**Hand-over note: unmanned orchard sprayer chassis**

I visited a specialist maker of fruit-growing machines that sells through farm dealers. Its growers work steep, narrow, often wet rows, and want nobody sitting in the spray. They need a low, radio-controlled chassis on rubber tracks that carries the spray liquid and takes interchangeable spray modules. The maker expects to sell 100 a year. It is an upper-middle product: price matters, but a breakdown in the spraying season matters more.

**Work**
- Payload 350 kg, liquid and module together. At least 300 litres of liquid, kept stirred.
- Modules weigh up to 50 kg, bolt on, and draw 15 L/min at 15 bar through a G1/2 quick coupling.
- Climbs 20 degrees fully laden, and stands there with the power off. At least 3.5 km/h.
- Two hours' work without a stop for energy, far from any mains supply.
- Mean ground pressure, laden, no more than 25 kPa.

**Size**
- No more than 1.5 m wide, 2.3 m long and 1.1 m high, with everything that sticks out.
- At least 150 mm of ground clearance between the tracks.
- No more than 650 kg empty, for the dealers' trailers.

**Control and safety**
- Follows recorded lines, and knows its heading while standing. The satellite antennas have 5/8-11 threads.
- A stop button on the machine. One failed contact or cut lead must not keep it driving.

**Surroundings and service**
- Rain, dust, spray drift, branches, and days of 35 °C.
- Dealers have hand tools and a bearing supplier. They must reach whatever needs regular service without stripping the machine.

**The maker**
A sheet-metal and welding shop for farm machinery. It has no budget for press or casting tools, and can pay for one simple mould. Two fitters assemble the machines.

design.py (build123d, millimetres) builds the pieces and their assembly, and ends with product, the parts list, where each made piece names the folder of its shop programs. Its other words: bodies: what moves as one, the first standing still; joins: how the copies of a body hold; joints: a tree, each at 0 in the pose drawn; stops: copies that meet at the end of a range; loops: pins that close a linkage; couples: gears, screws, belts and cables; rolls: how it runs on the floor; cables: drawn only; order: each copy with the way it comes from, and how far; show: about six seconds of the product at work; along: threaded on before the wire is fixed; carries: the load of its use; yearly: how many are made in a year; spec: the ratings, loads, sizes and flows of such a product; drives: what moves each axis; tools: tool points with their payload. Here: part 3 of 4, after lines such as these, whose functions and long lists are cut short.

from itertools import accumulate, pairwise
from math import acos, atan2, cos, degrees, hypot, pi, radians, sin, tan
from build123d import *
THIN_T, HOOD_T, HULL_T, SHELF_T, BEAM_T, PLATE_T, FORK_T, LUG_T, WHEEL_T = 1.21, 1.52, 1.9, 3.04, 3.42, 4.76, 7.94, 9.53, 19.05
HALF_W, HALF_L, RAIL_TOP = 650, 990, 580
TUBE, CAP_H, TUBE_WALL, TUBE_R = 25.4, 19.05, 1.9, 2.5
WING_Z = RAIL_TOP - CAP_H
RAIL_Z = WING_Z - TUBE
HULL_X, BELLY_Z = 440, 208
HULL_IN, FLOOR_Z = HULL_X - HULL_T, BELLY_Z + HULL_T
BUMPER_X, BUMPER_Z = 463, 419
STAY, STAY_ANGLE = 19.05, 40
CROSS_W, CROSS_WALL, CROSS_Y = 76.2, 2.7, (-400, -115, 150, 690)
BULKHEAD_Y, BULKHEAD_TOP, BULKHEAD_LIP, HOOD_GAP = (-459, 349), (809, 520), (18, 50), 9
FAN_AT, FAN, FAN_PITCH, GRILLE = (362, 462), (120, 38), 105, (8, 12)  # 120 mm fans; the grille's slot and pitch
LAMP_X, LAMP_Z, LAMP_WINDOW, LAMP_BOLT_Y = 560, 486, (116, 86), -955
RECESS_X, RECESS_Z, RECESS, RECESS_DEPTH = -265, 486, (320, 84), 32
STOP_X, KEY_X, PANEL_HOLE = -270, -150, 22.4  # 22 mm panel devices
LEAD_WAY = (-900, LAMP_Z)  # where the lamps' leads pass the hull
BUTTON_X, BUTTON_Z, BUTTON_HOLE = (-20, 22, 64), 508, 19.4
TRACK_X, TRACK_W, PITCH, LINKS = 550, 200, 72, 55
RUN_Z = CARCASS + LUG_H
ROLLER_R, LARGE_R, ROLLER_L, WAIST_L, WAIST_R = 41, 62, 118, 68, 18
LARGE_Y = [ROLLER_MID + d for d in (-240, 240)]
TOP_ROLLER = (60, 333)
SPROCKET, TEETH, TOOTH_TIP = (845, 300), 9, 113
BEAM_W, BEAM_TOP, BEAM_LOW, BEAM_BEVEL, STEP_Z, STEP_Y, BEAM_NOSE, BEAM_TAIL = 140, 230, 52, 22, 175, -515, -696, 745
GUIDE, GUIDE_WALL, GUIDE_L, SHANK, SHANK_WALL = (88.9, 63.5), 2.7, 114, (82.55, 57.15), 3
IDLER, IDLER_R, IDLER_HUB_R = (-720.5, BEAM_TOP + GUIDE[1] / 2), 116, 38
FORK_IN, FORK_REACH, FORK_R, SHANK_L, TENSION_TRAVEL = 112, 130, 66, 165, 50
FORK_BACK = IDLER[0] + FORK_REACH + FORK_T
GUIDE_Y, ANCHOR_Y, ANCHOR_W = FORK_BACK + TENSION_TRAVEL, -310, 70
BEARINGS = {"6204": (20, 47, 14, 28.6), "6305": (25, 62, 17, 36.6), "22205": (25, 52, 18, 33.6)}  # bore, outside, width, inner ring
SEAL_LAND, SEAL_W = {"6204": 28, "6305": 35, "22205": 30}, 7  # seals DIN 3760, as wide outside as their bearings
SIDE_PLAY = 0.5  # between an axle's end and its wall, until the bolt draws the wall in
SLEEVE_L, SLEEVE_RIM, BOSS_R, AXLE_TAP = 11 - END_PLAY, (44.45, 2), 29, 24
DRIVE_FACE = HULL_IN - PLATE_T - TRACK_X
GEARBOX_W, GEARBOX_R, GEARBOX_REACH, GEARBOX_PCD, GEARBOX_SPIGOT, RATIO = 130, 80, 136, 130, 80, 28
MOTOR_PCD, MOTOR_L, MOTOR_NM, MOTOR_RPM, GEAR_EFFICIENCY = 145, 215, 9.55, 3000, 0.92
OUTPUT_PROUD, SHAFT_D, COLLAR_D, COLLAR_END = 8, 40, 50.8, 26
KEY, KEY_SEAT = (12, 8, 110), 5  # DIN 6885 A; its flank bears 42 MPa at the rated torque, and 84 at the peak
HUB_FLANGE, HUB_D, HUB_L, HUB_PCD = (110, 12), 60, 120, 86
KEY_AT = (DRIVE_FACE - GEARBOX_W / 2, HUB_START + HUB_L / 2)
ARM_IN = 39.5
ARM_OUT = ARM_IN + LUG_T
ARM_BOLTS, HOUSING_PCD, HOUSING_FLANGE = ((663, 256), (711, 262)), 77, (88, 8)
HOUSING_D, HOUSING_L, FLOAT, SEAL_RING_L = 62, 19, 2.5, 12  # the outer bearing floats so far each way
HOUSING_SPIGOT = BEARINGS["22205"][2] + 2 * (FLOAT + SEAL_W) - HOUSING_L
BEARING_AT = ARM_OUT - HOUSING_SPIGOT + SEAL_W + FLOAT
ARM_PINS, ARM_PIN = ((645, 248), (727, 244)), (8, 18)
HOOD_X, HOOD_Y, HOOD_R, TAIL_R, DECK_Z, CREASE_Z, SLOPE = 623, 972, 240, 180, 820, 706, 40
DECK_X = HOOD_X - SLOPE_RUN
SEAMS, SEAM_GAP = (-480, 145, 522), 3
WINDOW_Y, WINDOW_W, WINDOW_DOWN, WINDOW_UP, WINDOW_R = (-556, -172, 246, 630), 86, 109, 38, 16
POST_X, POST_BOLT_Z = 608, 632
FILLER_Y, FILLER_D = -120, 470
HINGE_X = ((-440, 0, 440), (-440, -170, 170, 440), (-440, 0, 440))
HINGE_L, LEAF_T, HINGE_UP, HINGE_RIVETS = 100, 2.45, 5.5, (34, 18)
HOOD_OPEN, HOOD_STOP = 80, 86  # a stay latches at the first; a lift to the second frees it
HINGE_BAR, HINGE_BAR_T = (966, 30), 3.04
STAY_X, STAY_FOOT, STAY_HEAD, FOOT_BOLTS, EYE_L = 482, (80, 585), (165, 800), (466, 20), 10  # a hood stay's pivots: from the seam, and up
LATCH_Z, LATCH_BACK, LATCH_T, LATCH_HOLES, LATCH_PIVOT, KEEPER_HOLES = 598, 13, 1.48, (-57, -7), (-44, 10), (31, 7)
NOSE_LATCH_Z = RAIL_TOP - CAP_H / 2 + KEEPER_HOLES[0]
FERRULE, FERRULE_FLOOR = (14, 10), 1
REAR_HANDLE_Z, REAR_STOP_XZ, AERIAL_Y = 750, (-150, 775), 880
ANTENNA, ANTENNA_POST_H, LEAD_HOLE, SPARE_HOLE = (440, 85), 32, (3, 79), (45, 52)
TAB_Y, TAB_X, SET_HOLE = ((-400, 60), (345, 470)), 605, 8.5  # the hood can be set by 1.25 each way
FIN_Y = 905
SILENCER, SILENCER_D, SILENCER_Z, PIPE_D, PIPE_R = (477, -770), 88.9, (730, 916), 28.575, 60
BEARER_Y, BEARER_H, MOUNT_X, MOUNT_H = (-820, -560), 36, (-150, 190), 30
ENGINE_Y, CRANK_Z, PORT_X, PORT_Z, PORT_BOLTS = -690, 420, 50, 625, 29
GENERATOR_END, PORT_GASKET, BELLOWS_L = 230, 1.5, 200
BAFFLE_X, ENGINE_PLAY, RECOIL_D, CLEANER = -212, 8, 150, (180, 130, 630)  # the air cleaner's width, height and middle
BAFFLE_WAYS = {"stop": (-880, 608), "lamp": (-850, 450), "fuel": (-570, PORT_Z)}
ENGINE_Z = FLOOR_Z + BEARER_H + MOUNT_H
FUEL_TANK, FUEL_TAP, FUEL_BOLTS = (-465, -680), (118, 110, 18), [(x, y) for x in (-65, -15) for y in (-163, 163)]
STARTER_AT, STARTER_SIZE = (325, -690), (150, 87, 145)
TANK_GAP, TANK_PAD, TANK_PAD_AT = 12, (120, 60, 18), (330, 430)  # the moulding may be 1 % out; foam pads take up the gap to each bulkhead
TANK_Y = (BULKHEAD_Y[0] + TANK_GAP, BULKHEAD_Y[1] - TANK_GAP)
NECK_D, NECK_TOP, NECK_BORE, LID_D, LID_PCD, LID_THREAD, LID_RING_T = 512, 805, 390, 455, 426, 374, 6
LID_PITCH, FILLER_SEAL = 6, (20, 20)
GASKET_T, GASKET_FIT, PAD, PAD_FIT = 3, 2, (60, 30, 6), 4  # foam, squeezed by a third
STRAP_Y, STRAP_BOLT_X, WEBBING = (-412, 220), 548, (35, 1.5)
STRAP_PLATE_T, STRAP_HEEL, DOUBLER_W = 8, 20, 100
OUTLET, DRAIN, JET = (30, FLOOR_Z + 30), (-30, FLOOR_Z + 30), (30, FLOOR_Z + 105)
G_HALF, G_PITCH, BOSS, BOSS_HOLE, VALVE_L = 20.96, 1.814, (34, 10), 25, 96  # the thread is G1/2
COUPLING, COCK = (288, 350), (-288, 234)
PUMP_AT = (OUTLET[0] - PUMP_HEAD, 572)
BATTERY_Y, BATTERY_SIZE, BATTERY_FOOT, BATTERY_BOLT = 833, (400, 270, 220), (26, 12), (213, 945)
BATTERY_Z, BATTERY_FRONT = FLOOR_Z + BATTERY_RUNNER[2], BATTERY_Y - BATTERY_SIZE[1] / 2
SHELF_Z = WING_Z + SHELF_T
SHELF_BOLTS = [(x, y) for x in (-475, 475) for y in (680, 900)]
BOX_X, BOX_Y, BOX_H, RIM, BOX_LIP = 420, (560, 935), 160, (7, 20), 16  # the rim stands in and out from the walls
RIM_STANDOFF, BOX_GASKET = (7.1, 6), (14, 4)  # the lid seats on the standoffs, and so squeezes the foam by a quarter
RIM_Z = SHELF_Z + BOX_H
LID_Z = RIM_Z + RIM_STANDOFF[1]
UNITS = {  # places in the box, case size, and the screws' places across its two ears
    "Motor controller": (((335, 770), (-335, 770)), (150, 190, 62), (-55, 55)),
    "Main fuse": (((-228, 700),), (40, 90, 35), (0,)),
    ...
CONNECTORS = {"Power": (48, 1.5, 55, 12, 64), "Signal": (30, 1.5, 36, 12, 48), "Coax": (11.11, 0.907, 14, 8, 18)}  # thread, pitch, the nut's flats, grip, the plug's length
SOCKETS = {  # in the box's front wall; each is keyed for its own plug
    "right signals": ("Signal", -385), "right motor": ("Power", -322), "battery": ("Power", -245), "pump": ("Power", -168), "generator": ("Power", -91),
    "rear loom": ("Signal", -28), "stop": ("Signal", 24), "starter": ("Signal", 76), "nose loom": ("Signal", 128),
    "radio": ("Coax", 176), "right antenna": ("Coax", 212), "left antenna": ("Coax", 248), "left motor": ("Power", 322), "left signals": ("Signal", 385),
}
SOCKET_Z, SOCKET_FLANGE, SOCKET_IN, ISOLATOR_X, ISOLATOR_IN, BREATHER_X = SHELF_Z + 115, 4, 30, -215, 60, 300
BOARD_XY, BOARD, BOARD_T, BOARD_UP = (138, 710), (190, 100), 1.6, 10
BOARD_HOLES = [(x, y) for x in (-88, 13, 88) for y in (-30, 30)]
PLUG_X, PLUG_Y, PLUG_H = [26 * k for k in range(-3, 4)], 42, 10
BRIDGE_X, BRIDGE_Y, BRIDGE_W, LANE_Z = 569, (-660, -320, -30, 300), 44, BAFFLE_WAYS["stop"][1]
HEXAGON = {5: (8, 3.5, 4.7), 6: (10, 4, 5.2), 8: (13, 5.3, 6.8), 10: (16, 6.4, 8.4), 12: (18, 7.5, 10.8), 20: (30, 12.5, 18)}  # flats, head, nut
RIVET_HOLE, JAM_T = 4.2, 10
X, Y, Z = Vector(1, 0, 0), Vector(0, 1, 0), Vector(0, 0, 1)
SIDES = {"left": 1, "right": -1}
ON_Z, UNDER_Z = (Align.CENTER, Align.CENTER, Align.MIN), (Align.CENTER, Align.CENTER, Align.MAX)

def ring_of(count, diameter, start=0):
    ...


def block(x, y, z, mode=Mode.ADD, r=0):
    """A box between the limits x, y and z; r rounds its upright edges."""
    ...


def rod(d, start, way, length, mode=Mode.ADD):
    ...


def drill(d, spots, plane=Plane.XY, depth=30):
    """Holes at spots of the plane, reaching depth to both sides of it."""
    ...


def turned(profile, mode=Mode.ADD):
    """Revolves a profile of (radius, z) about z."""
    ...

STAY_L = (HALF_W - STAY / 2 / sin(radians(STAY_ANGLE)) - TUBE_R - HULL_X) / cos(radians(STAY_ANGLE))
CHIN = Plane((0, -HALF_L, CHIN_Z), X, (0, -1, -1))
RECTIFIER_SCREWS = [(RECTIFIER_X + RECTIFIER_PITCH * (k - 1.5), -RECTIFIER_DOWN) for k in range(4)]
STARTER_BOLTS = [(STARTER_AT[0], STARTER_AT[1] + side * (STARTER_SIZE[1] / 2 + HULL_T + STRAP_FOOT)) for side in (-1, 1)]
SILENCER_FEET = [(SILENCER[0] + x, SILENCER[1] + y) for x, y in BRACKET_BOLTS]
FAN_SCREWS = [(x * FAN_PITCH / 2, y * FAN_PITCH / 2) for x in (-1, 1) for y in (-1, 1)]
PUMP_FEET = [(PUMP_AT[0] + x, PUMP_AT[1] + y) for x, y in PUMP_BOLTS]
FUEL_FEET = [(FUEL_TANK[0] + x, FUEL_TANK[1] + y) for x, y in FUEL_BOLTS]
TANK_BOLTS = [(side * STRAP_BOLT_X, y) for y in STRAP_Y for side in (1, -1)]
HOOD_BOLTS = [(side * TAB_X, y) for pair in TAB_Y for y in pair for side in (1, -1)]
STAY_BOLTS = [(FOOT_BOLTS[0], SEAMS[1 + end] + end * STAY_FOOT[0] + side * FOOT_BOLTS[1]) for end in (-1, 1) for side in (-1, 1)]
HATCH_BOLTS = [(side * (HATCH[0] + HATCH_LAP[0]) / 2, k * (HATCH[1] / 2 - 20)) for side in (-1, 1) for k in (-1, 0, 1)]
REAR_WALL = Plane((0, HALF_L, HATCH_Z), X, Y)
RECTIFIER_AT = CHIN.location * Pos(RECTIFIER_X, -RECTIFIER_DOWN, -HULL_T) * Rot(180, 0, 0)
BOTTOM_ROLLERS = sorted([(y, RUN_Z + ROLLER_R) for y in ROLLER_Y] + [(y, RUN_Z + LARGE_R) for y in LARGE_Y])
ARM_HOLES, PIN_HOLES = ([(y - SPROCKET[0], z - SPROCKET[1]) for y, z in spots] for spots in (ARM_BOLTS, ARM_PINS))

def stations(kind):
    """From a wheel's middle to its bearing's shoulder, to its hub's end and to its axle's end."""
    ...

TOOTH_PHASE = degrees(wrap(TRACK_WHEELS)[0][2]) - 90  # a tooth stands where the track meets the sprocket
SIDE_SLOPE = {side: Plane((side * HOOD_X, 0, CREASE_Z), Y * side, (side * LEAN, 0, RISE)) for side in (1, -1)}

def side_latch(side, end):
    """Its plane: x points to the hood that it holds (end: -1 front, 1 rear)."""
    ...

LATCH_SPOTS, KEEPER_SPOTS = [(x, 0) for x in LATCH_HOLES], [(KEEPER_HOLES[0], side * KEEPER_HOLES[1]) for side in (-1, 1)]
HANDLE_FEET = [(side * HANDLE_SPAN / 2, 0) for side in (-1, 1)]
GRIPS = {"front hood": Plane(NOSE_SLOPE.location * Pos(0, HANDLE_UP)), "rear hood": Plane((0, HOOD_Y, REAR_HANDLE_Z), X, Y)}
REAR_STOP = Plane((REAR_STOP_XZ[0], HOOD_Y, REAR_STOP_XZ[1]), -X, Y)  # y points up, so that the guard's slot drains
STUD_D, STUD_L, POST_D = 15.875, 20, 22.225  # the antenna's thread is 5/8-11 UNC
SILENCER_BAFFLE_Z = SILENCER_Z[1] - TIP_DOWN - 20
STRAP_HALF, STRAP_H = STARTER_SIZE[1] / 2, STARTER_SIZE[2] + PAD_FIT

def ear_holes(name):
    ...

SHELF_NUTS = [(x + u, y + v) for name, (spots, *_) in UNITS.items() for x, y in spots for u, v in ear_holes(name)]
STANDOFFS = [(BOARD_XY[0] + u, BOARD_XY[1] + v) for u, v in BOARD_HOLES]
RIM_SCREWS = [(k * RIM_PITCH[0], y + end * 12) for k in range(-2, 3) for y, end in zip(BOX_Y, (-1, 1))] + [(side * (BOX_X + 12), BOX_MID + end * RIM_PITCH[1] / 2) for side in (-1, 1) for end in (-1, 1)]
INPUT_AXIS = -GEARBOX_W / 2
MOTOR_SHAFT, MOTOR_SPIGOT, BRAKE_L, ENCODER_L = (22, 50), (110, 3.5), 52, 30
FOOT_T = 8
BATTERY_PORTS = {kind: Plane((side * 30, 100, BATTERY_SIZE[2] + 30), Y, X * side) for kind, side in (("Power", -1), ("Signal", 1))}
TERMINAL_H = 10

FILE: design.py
TERMINALS = {
    "Motor controller": {"plus": (-45, 75), "minus": (0, 75), "can": (45, 75), "u": (-22, -75), "v": (0, -75), "w": (22, -75), "sensor": (55, -75)},
    "Main fuse": {"in": (0, -28), "out": (0, 28)},
    "Generator fuse": {"in": (0, -28), "out": (0, 28)},
    "Branch fuse": {"in": (0, -14), "out": (0, 14)},
    "Contactor": {"in": (0, -20), "out": (0, 20), "coil": (22, 0)},
    "Precharge relay": {"in": (-10, -14), "out": (10, -14), "coil": (0, 14)},
    "Busbar": {stud: (0, 23 * (stud - 2.5)) for stud in range(6)},
    "Converter": {"plus": (-40, -20), "minus": (-40, 20), "12 V": (30, 15), "0 V": (30, -15)},
    "Satellite receiver": {"left": (40, 0), "right": (0, 0), "data": (-40, 0)},
    "Radio receiver": {"data": (20, 0), "aerial": (-20, 0)},
}


# ---------------------------------------------------------------- bought: what shows outside

LAMP, LAMP_FOOT, LENS_T = (106, 76), LAMP_Z - BUMPER_Z - BEAM_T, 4
LAMP_FACE = 3  # behind the bumper's face


def make_lamp():
    """Shines toward +z; y is up."""
    with BuildPart() as lamp:
        block((-LAMP[0] / 2, LAMP[0] / 2), (-LAMP[1] / 2, LAMP[1] / 2), (-24, 0), r=9)
        block((-44, 44), (-30, 30), (-42, -24), r=6)
        with Locations((0, 0, -42)), GridLocations(10, 0, 8, 1):
            Box(3, 56, 12, align=UNDER_Z)
        foot = -HALF_L + LAMP_FACE - LAMP_BOLT_Y
        block((-14, 14), (-LAMP_FOOT, -28), (foot - 10, foot + 10))
        rod(8, (0, -LAMP_FOOT, foot), Y, 20, Mode.SUBTRACT)
        block((-49, 49), (-34, 34), (-LENS_T, 0), Mode.SUBTRACT, r=6)
        with Locations((0, 0, -LENS_T)):  # reflector cups
            with Locations((0, 17)), GridLocations(15.5, 0, 6, 1):
                Cone(2, 7, 9, align=UNDER_Z, mode=Mode.SUBTRACT)
            with Locations((0, -14)), GridLocations(31, 0, 3, 1):
                Cone(4, 14.5, 13, align=UNDER_Z, mode=Mode.SUBTRACT)
    return lamp.part


def make_lamp_lens():
    with BuildPart() as lens:
        block((-49, 49), (-34, 34), (-LENS_T, 0), r=6)
    return lens.part


GUARD_T = 2


def make_stop_button():
    with BuildPart() as button:
        turned([(0, -42), (9.5, -42), (9.5, -18), (11, -18), (11, 0), (15, 0), (15, 20), (9, 20), (9, 28), (20, 30), (20, 40), (14, 45), (0, 46)])
    return button.part


def make_stop_guard():
    with BuildPart() as guard:
        turned([(11.2, 0), (39, 0), (39, 30), (35, 56), (31, 56), (35, 30), (35, GUARD_T), (11.2, GUARD_T)])
        block((-9, 9), (-45, 0), (38, 60), Mode.SUBTRACT)
    return guard.part


def make_key_switch():
    with BuildPart() as switch:
        turned([(0, -38), (9.5, -38), (9.5, -16), (11, -16), (11, 0), (15, 0), (15, 8), (11, 14), (0, 14)])
        block((-1, 1), (-4, 4), (14, 24))
        rod(24, (-2.5, 0, 33), X, 5)
    return switch.part


def make_push_button():
    with BuildPart() as button:
        turned([(0, -32), (8, -32), (8, -14), (9.5, -14), (9.5, 0), (12.5, 0), (12.5, 2), (9, 3), (8, 5), (0, 5.5)])
    return button.part


ANTENNA_PLUG = Vector(35, 0, 2)


def make_antenna():
    with BuildPart() as antenna:
        with BuildSketch(Plane.XZ):
            with BuildLine():
                Polyline((0, 70), (0, STUD_L + 2), (STUD_D / 2, STUD_L + 2), (STUD_D / 2, 0), (24, 0), (42, 10), (54, 28), (73, 36), (76, 40), (76, 44))
                Spline((76, 44), (55, 61), (0, 70), tangents=((-0.3, 1), (-1, 0)))
            make_face()
        revolve(axis=Axis.Z)
        rod(15, ANTENNA_PLUG, Z, 10)
        rod(CONNECTORS["Coax"][0], ANTENNA_PLUG, -Z, CONNECTORS["Coax"][3])
    return antenna.part


def make_radio_aerial():
    with BuildPart() as aerial:
        Cylinder(40, 30, align=ON_Z)
        fillet(aerial.edges().sort_by(Axis.Z)[-1], 14)
        rod(12, (0, 0, 0), -Z, 14)
    return aerial.part


LEAF_W, KNUCKLE_R, PIN_R = 28, 5, 2.5


def make_hinge_fixed_leaf():
    """The hinge's axis is x, HINGE_UP above the sheet; this leaf lies on +y."""
    with BuildPart() as leaf:
        block((-HINGE_L / 2, HINGE_L / 2), (2, LEAF_W), (0, LEAF_T))
        rod(2 * KNUCKLE_R, (-HINGE_L / 2, 0, HINGE_UP), X, HINGE_L)
        block((-20.1, 20.1), (-6, 5.5), (0, 12), Mode.SUBTRACT)
        rod(2 * PIN_R, (-25, 0, HINGE_UP), X, 50)
        drill(RIVET_HOLE, [(side * HINGE_RIVETS[0], HINGE_RIVETS[1]) for side in (-1, 1)])
    return leaf.part


def make_hinge_moving_leaf():
    with BuildPart() as leaf:
        block((-HINGE_L / 2, HINGE_L / 2), (-LEAF_W, -5.5), (0, LEAF_T))
        block((-20, 20), (-6, -2), (0, LEAF_T))
        rod(2 * KNUCKLE_R, (-20, 0, HINGE_UP), X, 40)
        rod(2 * PIN_R + 0.1, (-25, 0, HINGE_UP), X, 50, Mode.SUBTRACT)
        drill(RIVET_HOLE, [(side * HINGE_RIVETS[0], -HINGE_RIVETS[1]) for side in (-1, 1)])
    return leaf.part


def stay_line(angle):
    """From a stay's foot to its head, with the hood open by the angle: x away from the seam, y up."""
    foot, head = (Vector(away, up - DECK_Z - HINGE_UP) for away, up in (STAY_FOOT, STAY_HEAD))
    return head.rotate(Axis.Z, angle) - foot


STAY_SHUT, STAY_SLEEVE = stay_line(0).length, 205
STAY_STROKE, STAY_SWING = stay_line(HOOD_STOP).length - STAY_SHUT, abs(stay_line(0).get_angle(stay_line(HOOD_STOP)))


def stay_eye(z):
    rod(20, (0.1 - EYE_L / 2, 0, z), X, EYE_L - 0.2)
    drill(8.2, [(0, z)], Plane.YZ)


def make_hood_stay_sleeve():
    """Along z from its eye"""
    with BuildPart() as sleeve:
        block((-4, 4), (-11, 11), (6, STAY_SLEEVE + 10))
        block((-2.6, 2.6), (-9.6, 9.6), (12, STAY_SLEEVE), Mode.SUBTRACT)
        block((-1.6, 1.6), (-7.1, 7.1), (STAY_SLEEVE, STAY_SLEEVE + 10), Mode.SUBTRACT)
        stay_eye(0)
    return sleeve.part


def make_hood_stay_bar():
    """It latches with the hood open. Its heel lands in the sleeve's mouth 6 mm further on, and that frees it"""
    with BuildPart() as bar:
        block((-2.5, 2.5), (-9.5, 9.5), (16, STAY_SLEEVE - STAY_STROKE))
        block((-1.5, 1.5), (-7, 7), (16, STAY_SHUT))
        stay_eye(STAY_SHUT)
    return bar.part


LATCH_OPEN, CATCH_X = 60, 20


def make_latch_base():
    """Lies on z = 0, and draws along x."""
    x, z = LATCH_PIVOT
    with BuildPart() as base:
        block((-63, 0), (-11, 11), (0, LATCH_T), r=3)
        for side in (-1, 1):
            block((x - 6, x + 6), (side * 10 - 1, side * 10 + 1), (0, z + 5))
        rod(4, (x, -10, z), Y, 20)
        drill(RIVET_HOLE, LATCH_SPOTS, depth=2)
    return base.part


def make_latch_lever():
    """With its bail and its safety ring; its heel lands on the base when it is open."""
    x, z = LATCH_PIVOT
    with BuildPart() as lever:
        rod(12, (x, -8.9, z), Y, 17.8)
        block((x, -16), (-8.9, 8.9), (z - 3, z + 6))
        with Locations(Pos(x, 0, z) * Rot(0, LATCH_OPEN, 0)):
            Box(4, 8, z - LATCH_T, align=UNDER_Z)
        block((-26, CATCH_X + 4.1), (-15, 15), (z - 3, z + 1), r=4)
        block((-16, CATCH_X + 0.1), (-11, 11), (0, 2 * z), Mode.SUBTRACT, r=1)
        with Locations(Pos(-29, 0, z + 18) * Rot(90, 0, 0)):
            Torus(13, 1.5)
        rod(4.1, (x, -10, z), Y, 20, Mode.SUBTRACT)
    return lever.part


def make_latch_keeper():
    with BuildPart() as keeper:
        block((CATCH_X - 4, 36), (-12, 12), (0, LATCH_T), r=2)
        block((CATCH_X - 4, CATCH_X), (-7, 7), (0, LATCH_PIVOT[1] + 4))
        drill(RIVET_HOLE, KEEPER_SPOTS, depth=2)
    return keeper.part


# ---------------------------------------------------------------- where each copy goes, and in what order

PLACES, JOINS, ORDER = {}, [], []
BODIES, JOINTS, STOPS, LOOPS, COUPLES, DRIVES = {"chassis": []}, [], [], [], [], []


def at(origin, z=Z, x=None):
    return Plane(origin, x or (X if abs(Vector(z).X) < 0.5 else Y), z).location


def level(p, z):
    return Vector(p.X, p.Y, z)


def copy(piece, place, body=None):
    """Names a further copy of the piece."""
    PLACES.setdefault(piece, []).append(place)
    name = f"{piece}-{len(PLACES[piece])}"
    if body:
        BODIES.setdefault(body, []).append(name)
    return name


def fit(steps, names, way=None, travel=60, **words):
    steps.append({"put": names, **({"from": way, "travel": travel} if way else {}), **words})
    return names


def put(steps, piece, place, way=None, travel=60, body=None, **joins):
    """One copy in a step of its own; joins such as weld=[copies]."""
    name = copy(piece, place, body)
    fit(steps, [name], way, travel)
    JOINS.extend([name, other, kind] for kind, others in joins.items() for other in others)
    return name


def fasten(steps, piece, face, spots=((0, 0),), travel=35, body=None, **joins):
    """Screws, nuts or rivets that come along the normal of a face."""
    names = fit(steps, [copy(piece, face * Pos(*spot), body) for spot in spots], Plane(face).z_dir, travel)
    JOINS.extend([name, other, kind] for name in names for kind, others in joins.items() for other in others)
    return names


def bolt_down(spots, top, piece="Bolt M8x16"):
    """Into nuts that are welded under the frame."""
    fasten(ORDER, piece, Pos(0, 0, top), spots)


def group(steps, name, inner, way=None, travel=60, **words):
    steps.append({"group": name, "steps": inner})
    fit(steps, ["@" + name], way, travel, **words)


def hinge(name, origin, axis=X, on="chassis", **words):
    JOINTS.append({"name": name, "type": "hinge", "on": on, "moves": name, "at": origin, "axis": axis, **words})


# Every screw in a tapped hole, weld nut or clinch nut goes in with medium threadlocker, for which there is no join
# The frame is MIG welded in a jig, then painted.
floor = put(ORDER, "Floor", Location())
cross = [put(ORDER, "Cross member", at((0, y, BELLY_Z - TUBE / 2), X), -Z, weld=[floor]) for y in CROSS_Y]
hull = {s: put(ORDER, f"{name.title()} hull side", Location(), Z, weld=[floor]) for name, s in SIDES.items()}
nose = put(ORDER, "Nose", Location(), -Y, weld=[floor, *hull.values()])
put(ORDER, "Switch recess", at((RECESS_X, -HALF_L + HULL_T + RECESS_DEPTH, RECESS_Z), -Y), Y, weld=[nose])
for y in BEARER_Y:
    steps = []
    bearer = put(steps, "Engine bearer", Pos(0, y, FLOOR_Z))
    fasten(steps, "Weld nut M8", at((0, y, FLOOR_Z + BEARER_H - BEAM_T), -Z), [(x, 0) for x in MOUNT_X], 45, weld=[bearer])
    group(ORDER, bearer.lower(), steps, Z, 400)
    JOINS.extend([bearer, plate, "weld"] for plate in (floor, *hull.values()))
for s in (1, -1):
    put(ORDER, "Battery stop", Pos(STARTER_AT[0] + s * (STARTER_SIZE[0] / 2 + 0.3), STARTER_AT[1], FLOOR_Z) * Rot(0, 0, 90 - 90 * s), Z, 400, weld=[floor])
    put(ORDER, "Tank runner", Pos(0, sum(TANK_Y) / 2) * Rot(0, 0, 90 - 90 * s), Z, 400, weld=[floor])
    steps, x = [], s * BATTERY_BOLT[0]
    runner = put(steps, "Battery runner", Pos(x, BATTERY_FRONT, FLOOR_Z))
    fasten(steps, "Weld nut M8", at((x, BATTERY_BOLT[1], BATTERY_Z - HULL_T), -Z), weld=[runner])
    group(ORDER, runner.lower(), steps, Z, 400)
    JOINS.append([runner, floor, "weld"])
    put(ORDER, "Battery clip", Pos(x + s, BATTERY_FRONT - 0.5, FLOOR_Z), Z, 400, weld=[floor])
baffle, = fit(ORDER, [copy("Air baffle", Pos(BAFFLE_X, 0))], path=[X * 120, Z * 620])
bulkheads = [put(ORDER, piece, Pos(0, y) * Rot(0, 0, turn), Z, 620, weld=[floor, *hull.values()]) for piece, y, turn in zip(("Front bulkhead", "Rear bulkhead"), BULKHEAD_Y, (180, 0))]
JOINS.extend([baffle, plate, "weld"] for plate in (floor, nose, bulkheads[0]))
put(ORDER, "Wing doubler", Pos(*SILENCER, WING_Z), Z, weld=[hull[1]])
fasten(ORDER, "Weld nut M8", at((0, 0, BELLY_Z), -Z), [(x, -y) for x, y in STARTER_BOLTS + PUMP_FEET], weld=[floor])
for s in (1, -1):
    fasten(ORDER, "Weld nut M8", at((0, 0, WING_Z - HULL_T), -Z), [(x, -y) for x, y in SHELF_BOLTS + FUEL_FEET + SILENCER_FEET if s * x > 0], weld=[hull[s]])
ends = [put(ORDER, "End rail", at((0, end * (HALF_L - TUBE / 2), RAIL_Z + TUBE / 2), X), Z, weld=[wall, *hull.values()]) for end, wall in ((-1, nose), (1, floor))]
caps = [put(ORDER, piece, at((0, end * (HALF_L - TUBE / 2), RAIL_TOP - CAP_H / 2), X), Z, weld=[rail]) for piece, end, rail in zip(("Nose cap rail", "End cap rail"), (-1, 1), ends)]
ARM_LUGS = {}

for name, s in SIDES.items():
    x, mid = s * (HALF_W - TUBE / 2), s * TRACK_X
    put(ORDER, "Drive plate", at((s * HULL_IN - (s > 0) * PLATE_T, *SPROCKET), X), -s * X, weld=[hull[s]])
    rail = put(ORDER, "Side rail", at((x, 0, RAIL_Z + TUBE / 2), -Y), s * X, weld=[hull[s], *ends])
    cap = put(ORDER, "Side cap rail", at((x, 0, RAIL_TOP - CAP_H / 2), -s * Y, s * X), Z, weld=[rail, *caps])
    for end in (-1, 1):
        put(ORDER, "Rail plug", at((x, end * (HALF_L - HULL_T), (RAIL_TOP + RAIL_Z) / 2), end * Y), end * Y, weld=[rail, cap])
    post = put(ORDER, "Corner post", Pos(x, TUBE / 2 - HALF_L, (RAIL_Z + BUMPER_Z) / 2), -Z, weld=[rail])
    put(ORDER, f"{name.title()} lamp plate", Pos(s * LAMP_X, -HALF_L, LAMP_Z), -Y, weld=[nose, post, ends[0]])
    along = Vector(s * cos(radians(STAY_ANGLE)), 0, sin(radians(STAY_ANGLE)))
    foot = Vector(s * HULL_X, HALF_L - HULL_T - STAY / 2 - 4, RAIL_Z - STAY_L * along.Z)
    put(ORDER, "Stay", at(foot + along * STAY_L / 2, along, (s * along.Z, 0, -abs(along.X))), Y, weld=[hull[s], rail])
    for y in WINDOW_Y:
        post = put(ORDER, "Module post", Pos(s * POST_X, y, WING_Z) * Rot(0, 0, 90 - 90 * s), Z, weld=[hull[s]])
        fasten(ORDER, "Weld nut M8", at((s * (POST_X - BEAM_T), y, POST_BOLT_Z), -s * X), weld=[post])
    for y in STRAP_Y:
        doubler = put(ORDER, "Strap doubler", at((s * STRAP_BOLT_X, y, WING_Z - HULL_T - PLATE_T / 2), s * Z, s * X), -Z, weld=[hull[s], rail])
        fasten(ORDER, "Weld nut M8", at((s * STRAP_BOLT_X, y, WING_Z - HULL_T - PLATE_T), -Z), weld=[doubler])
    for y in BRIDGE_Y[s < 0:]:
        put(ORDER, "Cable bridge", Pos(s * BRIDGE_X, y, WING_Z), Z, weld=[hull[s]])
    steps = []
    beam = put(steps, "Track beam", Pos(mid, 0))
    put(steps, "Beam step", Pos(mid, 0), -Y, 200, weld=[beam])
    put(steps, "Fork guide", at((mid, GUIDE_Y + GUIDE_L / 2, IDLER[1]), -Y), Z, weld=[beam])
    put(steps, "Tension anchor", at((mid, ANCHOR_Y + WHEEL_T, 0), -Y), -Z, 260, weld=[beam])
    for y in (y + wall * (CROSS_W - CROSS_WALL) / 2 for y in CROSS_Y for wall in (-1, 1)):
        put(steps, "Beam rib", at((mid, y, 0), -Y), -Z, 190, weld=[beam])
    put(steps, "Roller post", at((mid - s * BEAM_W / 2 - (s > 0) * LUG_T, *TOP_ROLLER), X), -s * X, weld=[beam])
    ARM_LUGS[s] = put(steps, "Arm lug", at((mid + s * (ARM_IN - LUG_T / 2), *SPROCKET), X), Z, weld=[beam])
    group(ORDER, f"{name} beam", steps, s * X, 200)
    JOINS.extend([beam, member, "weld"] for member in cross)
fasten(ORDER, "Clinch nut M6", REAR_WALL.location * at((0, 0, -HULL_T), -Z), HATCH_BOLTS, press=[floor])


def wheel_set(steps, centre, body, carrier, kind):
    """Axle, bearings, seals and sleeves in the wheel or hub that the body starts with."""
    pin, wheel = put(steps, f"{kind} axle", at(centre, X), X, 140, carrier), BODIES[body][0]
    (shoulder, mouth, end), bearing = stations(kind), "Wheel bearing" if kind == "Roller" else "Idler bearing"
    for way in (X, -X):
        place = at(centre, way)
        seat = place * Pos(0, 0, shoulder)
        _, outer = fit(steps, [copy(f"{bearing} inner ring", seat, carrier), copy(f"{bearing} outer ring", seat, body)], way, 35)
        JOINS.append([outer, wheel, "press"])
        put(steps, f"{kind} seal", place * Pos(0, 0, mouth - SEAL_W), way, 20, body, press=[wheel])
        put(steps, f"{kind} sleeve", place * Pos(0, 0, end - SLEEVE_L), way, 20, carrier, press=[pin])
    hinge(body, centre, on=carrier or "chassis")


MOTORS, ROLLERS = {}, {name: {} for name in SIDES}
for name, s in SIDES.items():
    mid, out, k, drive, fork = s * TRACK_X, s * X, 1 if s > 0 else 2, f"{name} track", f"{name} tensioner"
    for n, (y, z) in enumerate(BOTTOM_ROLLERS, 1):
        steps, body = [], f"{name} roller {n}"
        put(steps, "Large roller" if y in LARGE_Y else "Roller", at((mid, y, z), X), body=body)
        ROLLERS[name][body] = z - RUN_Z
        wheel_set(steps, (mid, y, z), body, None, "Roller")
        group(ORDER, body, steps, -Z, 130)
    for way in (1, -1):
        fasten(ORDER, "Axle bolt M12x20", at((mid + way * BEAM_W / 2, 0, 0), way * X), [(y, way * z) for y, z in BOTTOM_ROLLERS])

    steps, body, centre = [], f"{name} top roller", Vector(mid - s * (BEAM_T + SIDE_PLAY), *TOP_ROLLER)
    put(steps, "Roller", at(centre, X), body=body)
    ROLLERS[name][body] = ROLLER_R
    wheel_set(steps, centre, body, None, "Roller")
    group(ORDER, body, steps, out, 180)
    half = stations("Roller")[2]
    fit(ORDER, [copy("Bolt M12x25", at(centre - out * (half + LUG_T), -out))], path=[out * -90, Z * 400])
    fasten(ORDER, "Washer M12", at(centre + out * half, out))
    fasten(ORDER, "Bolt M12x20", at(centre + out * (half + 2.5), out))

    # The idler's fork slides in the guide; the screw, captive in its anchor, sets it.
    frame, steps, body, centre = [], [], f"{name} idler", Vector(mid, *IDLER)
    back = put(frame, "Fork back", at((mid, FORK_BACK, IDLER[1]), -Y), body=fork)
    for way in (1, -1):
        put(frame, "Fork cheek", at(centre + X * way * (FORK_IN + FORK_T) / 2, X), -Y, body=fork, weld=[back])
    shank = put(frame, "Fork shank", at((mid, FORK_BACK + SHANK_L / 2, IDLER[1]), -Y), Y, body=fork, weld=[back])
    thrust = put(frame, "Thrust plate", at((mid, FORK_BACK + SHANK_L, IDLER[1]), Y), Y, body=fork, weld=[shank])
    nut = put(frame, "Weld nut M20", at((mid, FORK_BACK + SHANK_L + FORK_T, IDLER[1]), Y), Y, body=fork, weld=[thrust])
    hub = put(steps, "Idler hub", at(centre, X), body=body)
    idler = put(steps, "Idler wheel", at(centre, X), X, 80, body, weld=[hub])
    wheel_set(steps, centre, body, fork, "Idler")
    group(frame, body, steps, -Y, 200)
    for way in (1, -1):
        fasten(frame, "Axle bolt M12x25", at(centre + X * way * (FORK_IN / 2 + FORK_T), way * X), body=fork)
    group(ORDER, fork, frame, -Y, 500)
    body, lock, lock_y = f"{name} tension screw", f"{name} lock nut", FORK_BACK + SHANK_L + FORK_T + HEXAGON[20][2]
    lock_nut = put(ORDER, "Jam nut", at((mid, lock_y, IDLER[1]), Y), out, 100, lock)
    # Two nuts, jammed on each other, are the screw's thrust collar.
    collar = [put(ORDER, "Jam nut", at((mid, ANCHOR_Y - 0.1 - JAM_T * n, IDLER[1]), -Y), out, 100, body) for n in (0, 1)]
    run_back = round((ANCHOR_Y - 0.1 - 3 * JAM_T - lock_y) / 2.5 * 360)
    screw = put(ORDER, "Tension screw", at((mid, ANCHOR_Y + WHEEL_T + 0.1, IDLER[1]), Y), Y, 150, body)
    JOINTS.append({"name": fork, "type": "slide", "on": "chassis", "moves": fork, "at": centre, "axis": Y, "range": [0, TENSION_TRAVEL]})
    hinge(body, centre, Y, range=[-TENSION_TRAVEL / 2.5 * 360, 0], after={lock: run_back})
    JOINTS.append({"name": lock, "type": "screw", "on": body, "moves": lock, "at": centre, "axis": Y, "pitch": 2.5, "range": [0, run_back]})
    STOPS.append({"joint": lock, "at": run_back, "between": [lock_nut, collar[1]]})
    COUPLES.append({"follows": fork, "drive": body, "ratio": -2.5 / 360, "between": [nut, screw]})
    STOPS.append({"joint": fork, "at": TENSION_TRAVEL, "between": [back, f"Fork guide-{k}"]})

    # Motor, gearbox, drive shaft and sprocket
    steps, rotor = [], f"{name} rotor"
    shaft_at = at((mid, *SPROCKET), out) * Rot(0, 0, s * TOOTH_PHASE)
    case_at = at((mid + s * DRIVE_FACE, *SPROCKET), out, -Y)
    motor_at = MOTORS[s] = at((mid + s * (DRIVE_FACE + INPUT_AXIS), SPROCKET[0] - GEARBOX_REACH, SPROCKET[1]), Y, -X)
    _, output, pinion, stator, armature, *_ = fit(steps, [
        copy("Gearbox case", case_at), copy("Gearbox output", shaft_at * Pos(0, 0, DRIVE_FACE), drive), copy("Gearbox input", motor_at, rotor), copy("Motor stator", motor_at),
        copy("Motor rotor", motor_at, rotor), copy("Motor brake", motor_at * Pos(0, 0, -MOTOR_L)), copy("Motor encoder", motor_at * Pos(0, 0, -MOTOR_L - BRAKE_L))])
    fasten(steps, "Screw M8x25", motor_at * Pos(0, 0, -12) * Rot(180, 0, 0), ring_of(4, MOTOR_PCD, 45))
    group(ORDER, f"{name} gearmotor", steps, path=[out * -30, Z * 500])
    fasten(ORDER, "Bolt M10x25", at((s * HULL_X, *SPROCKET), out), ring_of(6, GEARBOX_PCD))
    steps = []
    shaft = put(steps, "Drive shaft", shaft_at, body=drive)
    for z in KEY_AT:
        put(steps, "Key", shaft_at * at((SHAFT_D / 2 - KEY_SEAT, 0, z), X, Z), Plane(shaft_at).x_dir, 20, drive)
    put(steps, "Sprocket hub", shaft_at, -out, 280, drive, press=[shaft])
    sprocket = put(steps, "Sprocket", shaft_at, out, 90, drive)
    fasten(steps, "Screw M8x30", shaft_at * Pos(0, 0, WHEEL_T / 2), ring_of(6, HUB_PCD), 45, drive)
    group(ORDER, f"{name} sprocket", steps, out, 400)
    inboard = shaft_at * at((0, 0, DRIVE_FACE - GEARBOX_W), -Z)
    fasten(ORDER, "Shaft washer", inboard, body=drive)
    fasten(ORDER, "Bolt M12x25", inboard * Pos(0, 0, 6), body=drive)
    put(ORDER, "Sprocket arm", at((mid + s * (ARM_IN + LUG_T / 2), *SPROCKET), X), out)
    outside = at((mid + s * ARM_OUT, *SPROCKET), out)
    fasten(ORDER, "Axle bolt M10x20", outside, [(y, s * z) for y, z in ARM_HOLES])
    steps = []
    housing = put(steps, "Bearing housing", outside)
    put(steps, "Shaft seal", outside * at((0, 0, SEAL_W - HOUSING_SPIGOT), -Z), -out, 20, press=[housing])
    group(ORDER, f"{name} housing", steps, out, 70)
    fasten(ORDER, "Screw M6x16", outside * Pos(0, 0, HOUSING_FLANGE[1]), ring_of(4, HOUSING_PCD, 45))
    seat = outside * Pos(0, 0, BEARING_AT - ARM_OUT)
    inner, _ = fit(ORDER, [copy("Shaft bearing inner ring", seat, drive), copy("Shaft bearing outer ring", seat)], out, 40)
    JOINS.append([inner, shaft, "press"])
    seat *= Pos(0, 0, BEARINGS["22205"][2])
    fasten(ORDER, "Seal ring", seat, body=drive, press=[shaft])
    fasten(ORDER, "Shaft seal", outside * Pos(0, 0, HOUSING_L - SEAL_W), press=[housing])
    fasten(ORDER, "End washer", seat * Pos(0, 0, SEAL_RING_L), body=drive)
    fasten(ORDER, "Bolt M12x25", seat * Pos(0, 0, SEAL_RING_L + 6), body=drive)
    # The dowels' holes are reamed through arm and lug together, once the shaft runs free; each piece gets them from a jig here
    fasten(ORDER, "Dowel", outside * Pos(0, 0, -ARM_PIN[1]), [(y, s * z) for y, z in PIN_HOLES], press=[ARM_LUGS[s]])
    hinge(drive, (mid, *SPROCKET))
    hinge(rotor, motor_at.position, Y)
    COUPLES.append({"follows": rotor, "drive": drive, "ratio": s * RATIO, "between": [pinion, output], "unit": True})
    COUPLES.append({"follows": f"{name} idler", "drive": drive, "between": [idler, sprocket], "belt": f"Track-{k}"})
    rated = round(MOTOR_NM * RATIO * GEAR_EFFICIENCY)
    DRIVES.append({"joint": drive, "by": [stator, armature], "rated": rated, "peak": 2 * rated, "speed": MOTOR_RPM * 6 // RATIO, "brake": True})

# Lamps and switches in the nose
for s in (1, -1):
    place = at((s * LAMP_X, -HALF_L + LAMP_FACE, LAMP_Z), -Y)
    JOINS.append([*fit(ORDER, [copy("LED lamp", place), copy("Lamp lens", place)], path=[Y * 35, X * s * 200]), "glue"])  # the lens comes sealed in
    fasten(ORDER, "Bolt M8x16", at((s * LAMP_X, LAMP_BOLT_Y, BUMPER_Z), -Z))
    fasten(ORDER, "Hull grommet", at((s * HULL_X, *LEAD_WAY), s * X), snap=[hull[s]])
RECESS_FACE = -HALF_L + RECESS_DEPTH
put(ORDER, "Stop guard", at((STOP_X, RECESS_FACE, RECESS_Z), -Y), -Y)
put(ORDER, "Stop button", at((STOP_X, RECESS_FACE - GUARD_T, RECESS_Z), -Y), -Y, 110)
put(ORDER, "Key switch", at((KEY_X, RECESS_FACE, RECESS_Z), -Y), -Y, 80)
fasten(ORDER, "Panel nut M22", at((0, RECESS_FACE + HULL_T, RECESS_Z), Y), [(STOP_X, 0), (KEY_X, 0)], 50)
for x, piece in zip(BUTTON_X, ("Push button", "Red push button", "Push button")):
    put(ORDER, piece, at((x, -HALF_L, BUTTON_Z), -Y), -Y)
fasten(ORDER, "Panel nut M19", at((0, -HALF_L + HULL_T, BUTTON_Z), Y), [(x, 0) for x in BUTTON_X], 40)
fit(ORDER, [copy("Rectifier", RECTIFIER_AT)], path=[X * 60, CHIN.z_dir * -60])
fasten(ORDER, "Button screw M5x10", CHIN.location, RECTIFIER_SCREWS)

# Engine, exhaust, fuel and starting battery
mounts = [(x, y) for x in MOUNT_X for y in BEARER_Y]
fasten(ORDER, "Engine mount", Pos(0, 0, ENGINE_Z - MOUNT_H), mounts)
fasten(ORDER, "Baffle grommet", at((BAFFLE_X, 0, 0), X), BAFFLE_WAYS.values(), 15, snap=[baffle])
fit(ORDER, [copy("Engine", Pos(0, ENGINE_Y, ENGINE_Z))], path=[X * 80, Z * 560])
fasten(ORDER, "Bolt M8x16", Pos(0, 0, ENGINE_Z + FOOT_T), mounts)
steps, place = [], Pos(*STARTER_AT, FLOOR_Z)
put(ORDER, "Starter battery", place, Z, 400)
band = put(steps, "Starter strap", place * Rot(0, 0, 90))
put(steps, "Pad", place * Rot(0, 0, 90) * Pos(0, 0, STRAP_H), -Z, 300, glue=[band])
group(ORDER, "starter strap", steps, Z, 400)
bolt_down(STARTER_BOLTS, FLOOR_Z + HULL_T)
steps, port = [], at((PORT_X + PORT_GASKET, SILENCER[1], PORT_Z), X, Z)
put(ORDER, "Exhaust gasket", port * Pos(0, 0, -PORT_GASKET), X)
header = put(steps, "Exhaust header", Pos(port.position + X * BELLOWS_L))  # TIG welded
bellows = put(steps, "Exhaust bellows", port, -X, weld=[header])
put(steps, "Exhaust flange", port, -X, weld=[bellows])
base = put(steps, "Silencer end", Pos(*SILENCER, SILENCER_Z[0] - HOOD_T), Z, 140, weld=[header])
plate = put(steps, "Silencer baffle", Pos(*SILENCER, SILENCER_BAFFLE_Z), Z, weld=[header])
can = put(steps, "Silencer can", Pos(*SILENCER, SILENCER_Z[0]), Z, 140, weld=[base, plate])
lid = put(steps, "Silencer end", Pos(*SILENCER, SILENCER_Z[1]), Z, weld=[can])
put(steps, "Tail pipe", Pos(*SILENCER, SILENCER_Z[1]) * Rot(0, 0, -10), Z, weld=[lid])
put(steps, "Silencer bracket", Pos(*SILENCER), X, 90, weld=[base])
group(ORDER, "exhaust", steps, Z, 300)
fasten(ORDER, "Screw M8x25", port * Pos(0, 0, FORK_T), [(-PORT_BOLTS, 0), (PORT_BOLTS, 0)])
bolt_down(SILENCER_FEET, WING_Z + PLATE_T + SHELF_T, "Bolt M8x20")
put(ORDER, "Fuel tank", Pos(*FUEL_TANK, WING_Z), Z, 300)
bolt_down(FUEL_FEET, WING_Z + 3)

# Spray tank and pump
for wall, y, way in zip(bulkheads, BULKHEAD_Y, (Y, -Y)):
    for s in (1, -1):
        put(ORDER, "Tank pad", at((s * TANK_PAD_AT[0], y, TANK_PAD_AT[1]), -way), way, glue=[wall])
steps, neck = [], Pos(0, FILLER_Y, NECK_TOP)
seat = neck * Pos(0, 0, GASKET_FIT + LID_RING_T)
tank = put(steps, "Spray tank", Location())
fasten(steps, "Tank boss", at((0, TANK_Y[1], 0), Y), [(x, -z) for x, z in (OUTLET, DRAIN, JET)], weld=[tank])  # spin welded
put(steps, "Lid gasket", neck, Z)
put(steps, "Lid ring", neck * Pos(0, 0, GASKET_FIT), Z)
fasten(steps, "Tapping screw", seat, ring_of(8, LID_PCD))
group(ORDER, "tank", steps, Z, 620)
BOSS_FACE = TANK_Y[1] + BOSS[1]
for piece, (x, z), travel in (("Drain tail", DRAIN, 70), ("Agitator jet", JET, 120), ("Outlet valve", OUTLET, 460)):
    fit(ORDER, [copy(piece, at((x, BOSS_FACE, z), Y))], path=[Y * travel, Z * 600])
put(ORDER, "Tank lid", seat, Z, body="tank lid")
JOINTS.append({"name": "tank lid", "type": "screw", "on": "chassis", "moves": "tank lid", "at": seat.position, "axis": Z, "pitch": LID_PITCH, "range": [0, 4 * 360], "comes_out": True})
for y in STRAP_Y:
    put(ORDER, "Tank strap", Pos(0, y), Z, 300)
bolt_down(TANK_BOLTS, WING_Z + STRAP_PLATE_T, "Bolt M8x25")
put(ORDER, "Pump", Pos(*PUMP_AT, FLOOR_Z), Z, 400)
bolt_down(PUMP_FEET, FLOOR_Z + 4)
for piece, (x, z) in (("Hose coupling", COUPLING), ("Drain cock", COCK)):
    put(ORDER, piece, at((x, HALF_L, z), Y), Y)
    put(ORDER, "Back nut G1/2", at((x, HALF_L - HULL_T, z), -Y), -Y, 45)

# Fans, battery and hatch
for s in (1, -1):
    put(ORDER, "Fan", at((s * FAN_AT[0], HALF_L - HULL_T, FAN_AT[1]), -Y), -Y)
    fasten(ORDER, "Tapping screw", at((s * FAN_AT[0], HALF_L, FAN_AT[1]), Y), FAN_SCREWS)
BATTERY_AT = Pos(0, BATTERY_Y, BATTERY_Z)
put(ORDER, "Traction battery", BATTERY_AT, Y, 300)
bolt_down([(s * BATTERY_BOLT[0], BATTERY_BOLT[1]) for s in (1, -1)], BATTERY_Z + BATTERY_FOOT[1], "Bolt M8x25")
for kind, port in BATTERY_PORTS.items():
    fasten(ORDER, f"{kind} plug", BATTERY_AT * port.location, travel=20)
put(ORDER, "Hatch", REAR_WALL.location, Y)
fasten(ORDER, "Bolt M6x10", REAR_WALL.location * Pos(0, 0, HULL_T), HATCH_BOLTS)

# The electrics' box is TIG welded all round, wired and sealed on a bench, and then only plugged in.
steps, rim, cover, top = [], [], [], Pos(0, 0, SHELF_Z)
shelf = put(steps, "Shelf", Pos(0, 0, WING_Z))
fasten(steps, "Clinch nut M5", at((0, 0, WING_Z), -Z), [(x, -y) for x, y in SHELF_NUTS], press=[shelf])
fit(steps, standoffs := [copy("Standoff", Pos(*spot, WING_Z)) for spot in STANDOFFS], -Z, 20)
JOINS += [[name, shelf, "press"] for name in standoffs]
walls = [put(steps, "Box front", top, Z, weld=[shelf])]
walls.append(put(steps, "Box back", top, Z, 180, weld=[shelf, *walls]))
frame = put(rim, "Box rim", Pos(0, 0, RIM_Z))
fit(rim, standoffs := [copy("Lid standoff", Pos(*spot, RIM_Z)) for spot in RIM_SCREWS], -Z, 20)
JOINS += [[name, frame, "press"] for name in standoffs]
group(steps, "rim", rim, Z)
JOINS += [[frame, wall, "weld"] for wall in walls]
for piece, (spots, *_) in UNITS.items():
    for spot in spots:
        put(steps, piece, top * Pos(*spot), Z, 180)
        fasten(steps, "Screw M5x10", top * Pos(*spot, 3), ear_holes(piece))
BOARD_AT = Pos(*BOARD_XY, WING_Z + BOARD_UP)
put(steps, "Control board", BOARD_AT, Z, 180)
fasten(steps, "Screw M3x6", BOARD_AT * Pos(0, 0, BOARD_T), BOARD_HOLES)
FITTINGS = [(f"{kind} socket", f"{kind} nut", x, -1) for kind, x in SOCKETS.values()] + [("Isolator", "Power nut", ISOLATOR_X, 1), ("Breather", "Thin nut M12", BREATHER_X, 1)]
for piece, nut, x, end in FITTINGS:
    face = Vector(x, BOX_Y[end > 0], SOCKET_Z)
    put(steps, piece, at(face, Y * end), Y * end, 70)
    put(steps, nut, at(face - Y * end * HOOD_T, Y * -end), Y * -end, 62)
lid = put(cover, "Box lid", Pos(0, 0, LID_Z))
put(cover, "Box gasket", Pos(0, 0, LID_Z - BOX_GASKET[1]), -Z, 30, glue=[lid])
group(steps, "box lid", cover, Z, 30)
fasten(steps, "Screw M5x10", Pos(0, 0, LID_Z + HOOD_T), RIM_SCREWS)
group(ORDER, "box", steps, Z, 300)
bolt_down(SHELF_BOLTS, SHELF_Z)
for kind, x in SOCKETS.values():
    put(ORDER, f"{kind} plug", at((x, BOX_Y[0] - SOCKET_FLANGE, SOCKET_Z), -Y), -Y, 20)
for s in (1, -1):
    for piece, proud in (("Washer M8", 0), ("Bolt M8x12", 1.6)):
        fasten(ORDER, piece, at((s * (POST_X + proud), 0, POST_BOLT_Z), s * X), [(y, 0) for y in WINDOW_Y])

hood, front, rear = [], [], []
covers = [put(hood, "Tank cover", Location()), copy("Middle cover", Location())]
skirts = [put(steps, piece, Location(), body=body) for steps, piece, body in ((front, "Front skirt", "front hood"), (rear, "Rear skirt", "rear hood"))]
tops = [put(steps, piece, Location(), Z, 60, body, weld=[wall]) for steps, piece, body, wall in zip((front, rear), ("Front hood", "Rear hood"), ("front hood", "rear hood"), skirts)]
NOSE_LATCH = Plane((0, -HALF_L, NOSE_LATCH_Z), -Z, -Y)
put(front, "Latch bracket", NOSE_LATCH.location, -Y, 30, "front hood", weld=[skirts[0]])
put(rear, "Tail fin", Pos(DECK_X, FIN_Y, DECK_Z), Z, 60, "rear hood", weld=[tops[1]])
for steps, (body, grip) in zip((front, rear), GRIPS.items()):
    fasten(steps, "Handle ferrule", grip.location, HANDLE_FEET, 20, body)
    put(steps, "Handle", grip.location * Pos(0, 0, FERRULE_FLOOR), grip.z_dir, 30, body)
    fasten(steps, "Button screw M5x10", grip.location * at((0, 0, -HOOD_T), -Z), HANDLE_FEET, body=body)
put(rear, "Radio aerial", Pos(0, AERIAL_Y, DECK_Z), Z, 30, "rear hood")
put(rear, "Thin nut M12", at((0, AERIAL_Y, DECK_Z - HOOD_T), -Z), -Z, 30, "rear hood")
put(rear, "Stop guard", REAR_STOP.location, Y, 60, "rear hood")
put(rear, "Stop button", REAR_STOP.location * Pos(0, 0, GUARD_T), Y, 110, "rear hood")
fasten(rear, "Panel nut M22", REAR_STOP.location * at((0, 0, -HOOD_T), -Z), travel=50, body="rear hood")
for steps, sheet, end, body in zip((front, rear), tops, (-1, 1), ("front hood", "rear hood")):
    put(steps, "Stay lug", at((STAY_X + BEAM_T / 2, SEAMS[1 + end] + end * STAY_HEAD[0], STAY_HEAD[1]), X * end, Y * end), -Z, 260, body, weld=[sheet])
put(hood, "Filler seal", at((0, FILLER_Y, DECK_Z - HOOD_T), -Z), -Z, 260, glue=covers[:1])
fit(hood, covers[1:], Y)
group(hood, "front hood", front, -Y)
group(hood, "rear hood", rear, Y)
for seam, (body, turn) in enumerate((("front hood", 0), (None, 180), ("rear hood", 180))):
    for leaf, owner in ((1, None), (-1, body)) if body else ():
        put(hood, "Hinge bar", Pos(0, SEAMS[seam], DECK_Z) * Rot(0, 0, turn) * Pos(0, leaf * HINGE_RIVETS[1], -HOOD_T - HINGE_BAR_T), -Z, 30, owner)
    for x in HINGE_X[seam]:
        place = Pos(x, SEAMS[seam], DECK_Z) * Rot(0, 0, turn)
        fit(hood, [copy("Hinge fixed leaf", place), copy("Hinge moving leaf", place, body)], Z)
        for leaf, owner in ((1, None), (-1, body)):
            fasten(hood, "Rivet 4x7" if body else "Rivet 4x4", place * Pos(0, leaf * HINGE_RIVETS[1], LEAF_T), [(side * HINGE_RIVETS[0], 0) for side in (-1, 1)], body=owner)
    if body:
        end, sleeve, bar = seam - 1, f"{body} stay", f"{body} stay bar"
        foot, head = (Vector(STAY_X, SEAMS[seam] + end * away, up) for away, up in (STAY_FOOT, STAY_HEAD))
        place = at(foot - X * EYE_L / 2, head - foot)
        stay = fit(hood, [copy("Hood stay sleeve", place, sleeve), copy("Hood stay bar", place, bar)], -Z, 260)
        bracket = put(hood, "Stay foot", Pos(level(foot, WING_Z)), -Z)
        fasten(hood, "Clinch nut M6", Pos(0, 0, WING_Z + BEAM_T), STAY_BOLTS[seam:seam + 2], 8, press=[bracket])
        for pivot, owner in ((foot, None), (head, body)):
            fit(hood, [copy("Shoulder screw", at(pivot, -X), owner)], path=[X * -60, Z * -300])
            fasten(hood, "Lock nut M6", at(pivot + X * BEAM_T, X), travel=10, body=owner)
        latches = [f"{body} {side} latch" for side in SIDES] + ["nose latch"] * (seam == 0)
        hinge(body, (0, SEAMS[seam], DECK_Z + HINGE_UP), X * end, range=[0, HOOD_STOP], after=dict.fromkeys(latches, LATCH_OPEN), holds_by=stay)
        hinge(sleeve, foot, X * end, range=[0, STAY_SWING])
        JOINTS.append({"name": bar, "type": "slide", "on": sleeve, "moves": bar, "at": head, "axis": (head - foot).normalized(), "range": [0, STAY_STROKE], "holds_by": stay})
        LOOPS.append({"between": [bar, body], "at": head, "axis": X})
        STOPS.append({"joint": body, "at": HOOD_STOP, "between": stay})


def latch(steps, name, plane, carrier, keeper_body, fastener):
    place = plane.location
    put(steps, "Latch keeper", place, plane.z_dir, 30, keeper_body)
    fasten(steps, fastener, place * Pos(0, 0, LATCH_T), KEEPER_SPOTS, body=keeper_body)
    parts = fit(steps, [copy("Latch base", place, carrier), copy("Latch lever", place, name)], plane.z_dir, 30)
    fasten(steps, fastener, place * Pos(0, 0, LATCH_T), LATCH_SPOTS, body=carrier)
    hinge(name, plane.from_local_coords((LATCH_PIVOT[0], 0, LATCH_PIVOT[1])), -plane.y_dir, carrier or "chassis", range=[0, LATCH_OPEN], holds_by=parts)
    STOPS.append({"joint": name, "at": LATCH_OPEN, "between": parts})


fit(hood, [copy("Notch trim", Location(), "front hood")], in_place="threaded")
JOINS.append(["Notch trim-1", tops[0], "clamp"])
for name, s in SIDES.items():
    for y, sheet, body in zip(WINDOW_Y, (skirts[0], *covers, skirts[1]), ("front hood", None, None, "rear hood")):
        trim, = fit(hood, [copy("Window trim", Pos(0, y) * Rot(0, 0, 90 - 90 * s), body)], in_place="threaded")
        JOINS.append([trim, sheet, "clamp"])
    for end, body in ((-1, "front hood"), (1, "rear hood")):
        latch(hood, f"{body} {name} latch", side_latch(s, end), None, body, "Rivet 4x3")
    foot = Pos(s * ANTENNA[0], ANTENNA[1], DECK_Z) * Rot(0, 0, 90 - 90 * s)
    put(hood, "Antenna post", foot, Z)
    fasten(hood, "Antenna plate", foot * at((0, 0, -HOOD_T), -Z))
    fasten(hood, "Bolt M8x16", foot * at((0, 0, -HOOD_T - HINGE_BAR_T), -Z))
    put(hood, "Antenna", foot * Pos(0, 0, ANTENNA_POST_H), Z)
    fasten(hood, "Coax plug", foot * at(ANTENNA_PLUG + Z * ANTENNA_POST_H, -Z), travel=10)
    fasten(hood, "Lead grommet", SIDE_SLOPE[s].location, [(s * LEAD_HOLE[0], LEAD_HOLE[1])], snap=[covers[0]])
    for sheet, tabs in zip(covers, TAB_Y):
        fasten(hood, "Clinch nut M6", Pos(0, 0, WING_Z + HOOD_T), [(s * TAB_X, y) for y in tabs], 15, press=[sheet])
group(ORDER, "hood", hood, Z, 400)
for s in (1, -1):
    for piece, below in (("Washer M6", HULL_T), ("Bolt M6x12", HULL_T + 1.6)):
        fit(ORDER, [copy(piece, at((x, y, WING_Z - below), -Z)) for x, y in HOOD_BOLTS + STAY_BOLTS if s * x > 0], path=[Z * -40, X * s * 220])
latch(ORDER, "nose latch", NOSE_LATCH, "front hood", None, "Rivet 4x3.4")
for s in (1, -1):
    fit(ORDER, [copy("Track", Pos(s * TRACK_X, 0))], in_place="wound")


# ---------------------------------------------------------------- cables and hoses

CABLES = []
PLUS, MINUS, PHASE, SIGNAL = "red rubber", "black rubber", "orange rubber", "dark grey rubber"


def cable(d, finish, *corners, ends_on=()):
    """Straight runs between the corners, joined by bends of 3.5 diameters; ends_on: further points, on a body that moves."""
    line = [Vector(p) for p in corners]
    ways = [(b - a).normalized() for a, b in pairwise(line)]
    through = [["chassis", line[0], ways[0]]]
    for p, a, b in zip(line[1:], ways, ways[1:]):
        lead = 3.5 * d * tan(radians(a.get_angle(b) / 2))
        through += [["chassis", p - a * lead, a], ["chassis", p + b * lead, b]]
    CABLES.append({"d": d, "finish": finish, "through": [*through, ["chassis", line[-1], ways[-1]], *ends_on]})


def terminal(unit, name, k=0):
    spots, size, _ = UNITS[unit]
    return Vector(*spots[k], SHELF_Z + size[2] + TERMINAL_H) + Vector(TERMINALS[unit][name])


def onto(p, z):
    """The last two corners of a lead that comes down on p from the height z."""
    return [level(p, z), p]

def arch(d, finish, a, b, z):
    cable(d, finish, a, level(a, z), *onto(b, z))


def board_plug(k, end):
    """Plug k of the board's front (-1) or rear (1) row."""
    return BOARD_AT.position + Vector(PLUG_X[k], end * PLUG_Y, BOARD_T + PLUG_H)


def inside(d, finish, socket, end, dx=0, dz=0):
    """From a socket's back to a terminal in the box."""
    start = Vector(SOCKETS[socket][1] + dx, BOX_Y[0] + SOCKET_IN, SOCKET_Z + dz)
    cable(d, finish, start, start + Y * 3.5 * d, *onto(end, start.Z))


def outside(socket, y, dx=0, dz=0):
    """From a plug's tail forward, as far as y."""
    kind, x = SOCKETS[socket]
    return [Vector(x + dx, along, SOCKET_Z + dz) for along in (BOX_Y[0] - SOCKET_FLANGE - CONNECTORS[kind][4], y)]


def to_wing(socket, y, lane, z=LANE_Z, dx=0, dz=0):
    """From a plug to the lane in which the lead runs forward over a wing."""
    lead = outside(socket, y, dx, dz)
    return [*lead, Vector(0.75 * lane, y, lead[-1].Z), Vector(lane, y, z)]


def down_from(socket, y, z, dx=0, dz=0):
    """From a plug down into the rear bay."""
    lead = outside(socket, y, dx, dz)
    return [*lead, level(lead[-1], z)]


# In the box: 72 V
CONTROLLER, POLES = "Motor controller", ((PLUS, -9), (MINUS, 9))
minus_bar, plus_bar = ([terminal("Busbar", stud, k) for stud in range(6)] for k in (0, 1))
for socket, d, ends in (("battery", 8, (terminal("Main fuse", "in"), minus_bar[2])), ("generator", 8, (terminal("Generator fuse", "in"), minus_bar[0])), ("pump", 5, (terminal("Branch fuse", "out", 1), minus_bar[1]))):
    for (finish, dx), end in zip(POLES, ends):
        inside(d, finish, socket, end, dx, dx)
for dx, end in ((-12, terminal("Main fuse", "out")), (12, terminal("Contactor", "in"))):
    start = Vector(ISOLATOR_X + dx, BOX_Y[1] - ISOLATOR_IN, SOCKET_Z)
    cable(8, PLUS, start, start - Y * 28, *onto(end, SOCKET_Z))
arch(8, PLUS, terminal("Generator fuse", "out"), terminal("Contactor", "in"), 700)
arch(4, PLUS, terminal("Generator fuse", "out"), terminal("Branch fuse", "in"), 640)
arch(4, PLUS, terminal("Branch fuse", "out"), terminal("Precharge relay", "in"), 630)
arch(4, PLUS, terminal("Precharge relay", "in"), terminal("Converter", "plus"), 640)
arch(4, MINUS, terminal("Converter", "minus"), minus_bar[5], 650)
arch(4, PLUS, terminal("Precharge relay", "out"), plus_bar[2], 628)
arch(8, PLUS, terminal("Contactor", "out"), plus_bar[3], 676)
arch(5, PLUS, plus_bar[0], terminal("Branch fuse", "in", 1), 650)
for k, (name, s) in enumerate(SIDES.items()):
    arch(8, PLUS, plus_bar[4 + k], terminal(CONTROLLER, "plus", k), 700 + 10 * k)
    arch(8, MINUS, minus_bar[3 + k], terminal(CONTROLLER, "minus", k), 668 + 22 * k)
    for n, phase in enumerate("uvw", -1):
        inside(8, PHASE, f"{name} motor", terminal(CONTROLLER, phase, k), 11 * n)
    inside(6, SIGNAL, f"{name} signals", terminal(CONTROLLER, "sensor", k), dz=-5)
    inside(5, SIGNAL, f"{name} signals", board_plug(4 + s, 1), dz=7)
    inside(4, MINUS, f"{name} antenna", terminal("Satellite receiver", name))

# In the box: 12 V and signals. The CAN bus runs from the battery through controllers, board and receivers to the rectifier.
LOOM = ring_of(6, 14)
for (dx, dz), end in zip(LOOM, [*(board_plug(k, -1) for k in (0, 2, 3, 4, 5)), terminal("Radio receiver", "data")]):
    inside(5, SIGNAL, "nose loom", end, dx, dz)
for (dx, dz), end in zip(LOOM[::2], (board_plug(6, -1), board_plug(1, -1), terminal(CONTROLLER, "can", 1))):
    inside(5, SIGNAL, "rear loom", end, dx, dz)
inside(5, SIGNAL, "stop", board_plug(0, -1))
inside(4, MINUS, "radio", terminal("Radio receiver", "aerial"))
for (finish, dx), pole in zip(POLES, ("12 V", "0 V")):
    inside(5, finish, "starter", terminal("Converter", pole), dx / 2)
    arch(4, finish, terminal("Converter", pole), board_plug(2, 1) + X * dx / 3, 640)
arch(4, SIGNAL, board_plug(0, 1), terminal("Precharge relay", "coil"), 632)
arch(5, SIGNAL, board_plug(1, 1), terminal("Contactor", "coil"), 664)
arch(5, SIGNAL, board_plug(6, 1), terminal(CONTROLLER, "can"), 660)
arch(5, SIGNAL, terminal(CONTROLLER, "can"), terminal(CONTROLLER, "can", 1), 718)
arch(5, SIGNAL, board_plug(4, 1), terminal("Satellite receiver", "data"), 640)
arch(5, SIGNAL, terminal("Satellite receiver", "data"), terminal("Radio receiver", "data"), 632)
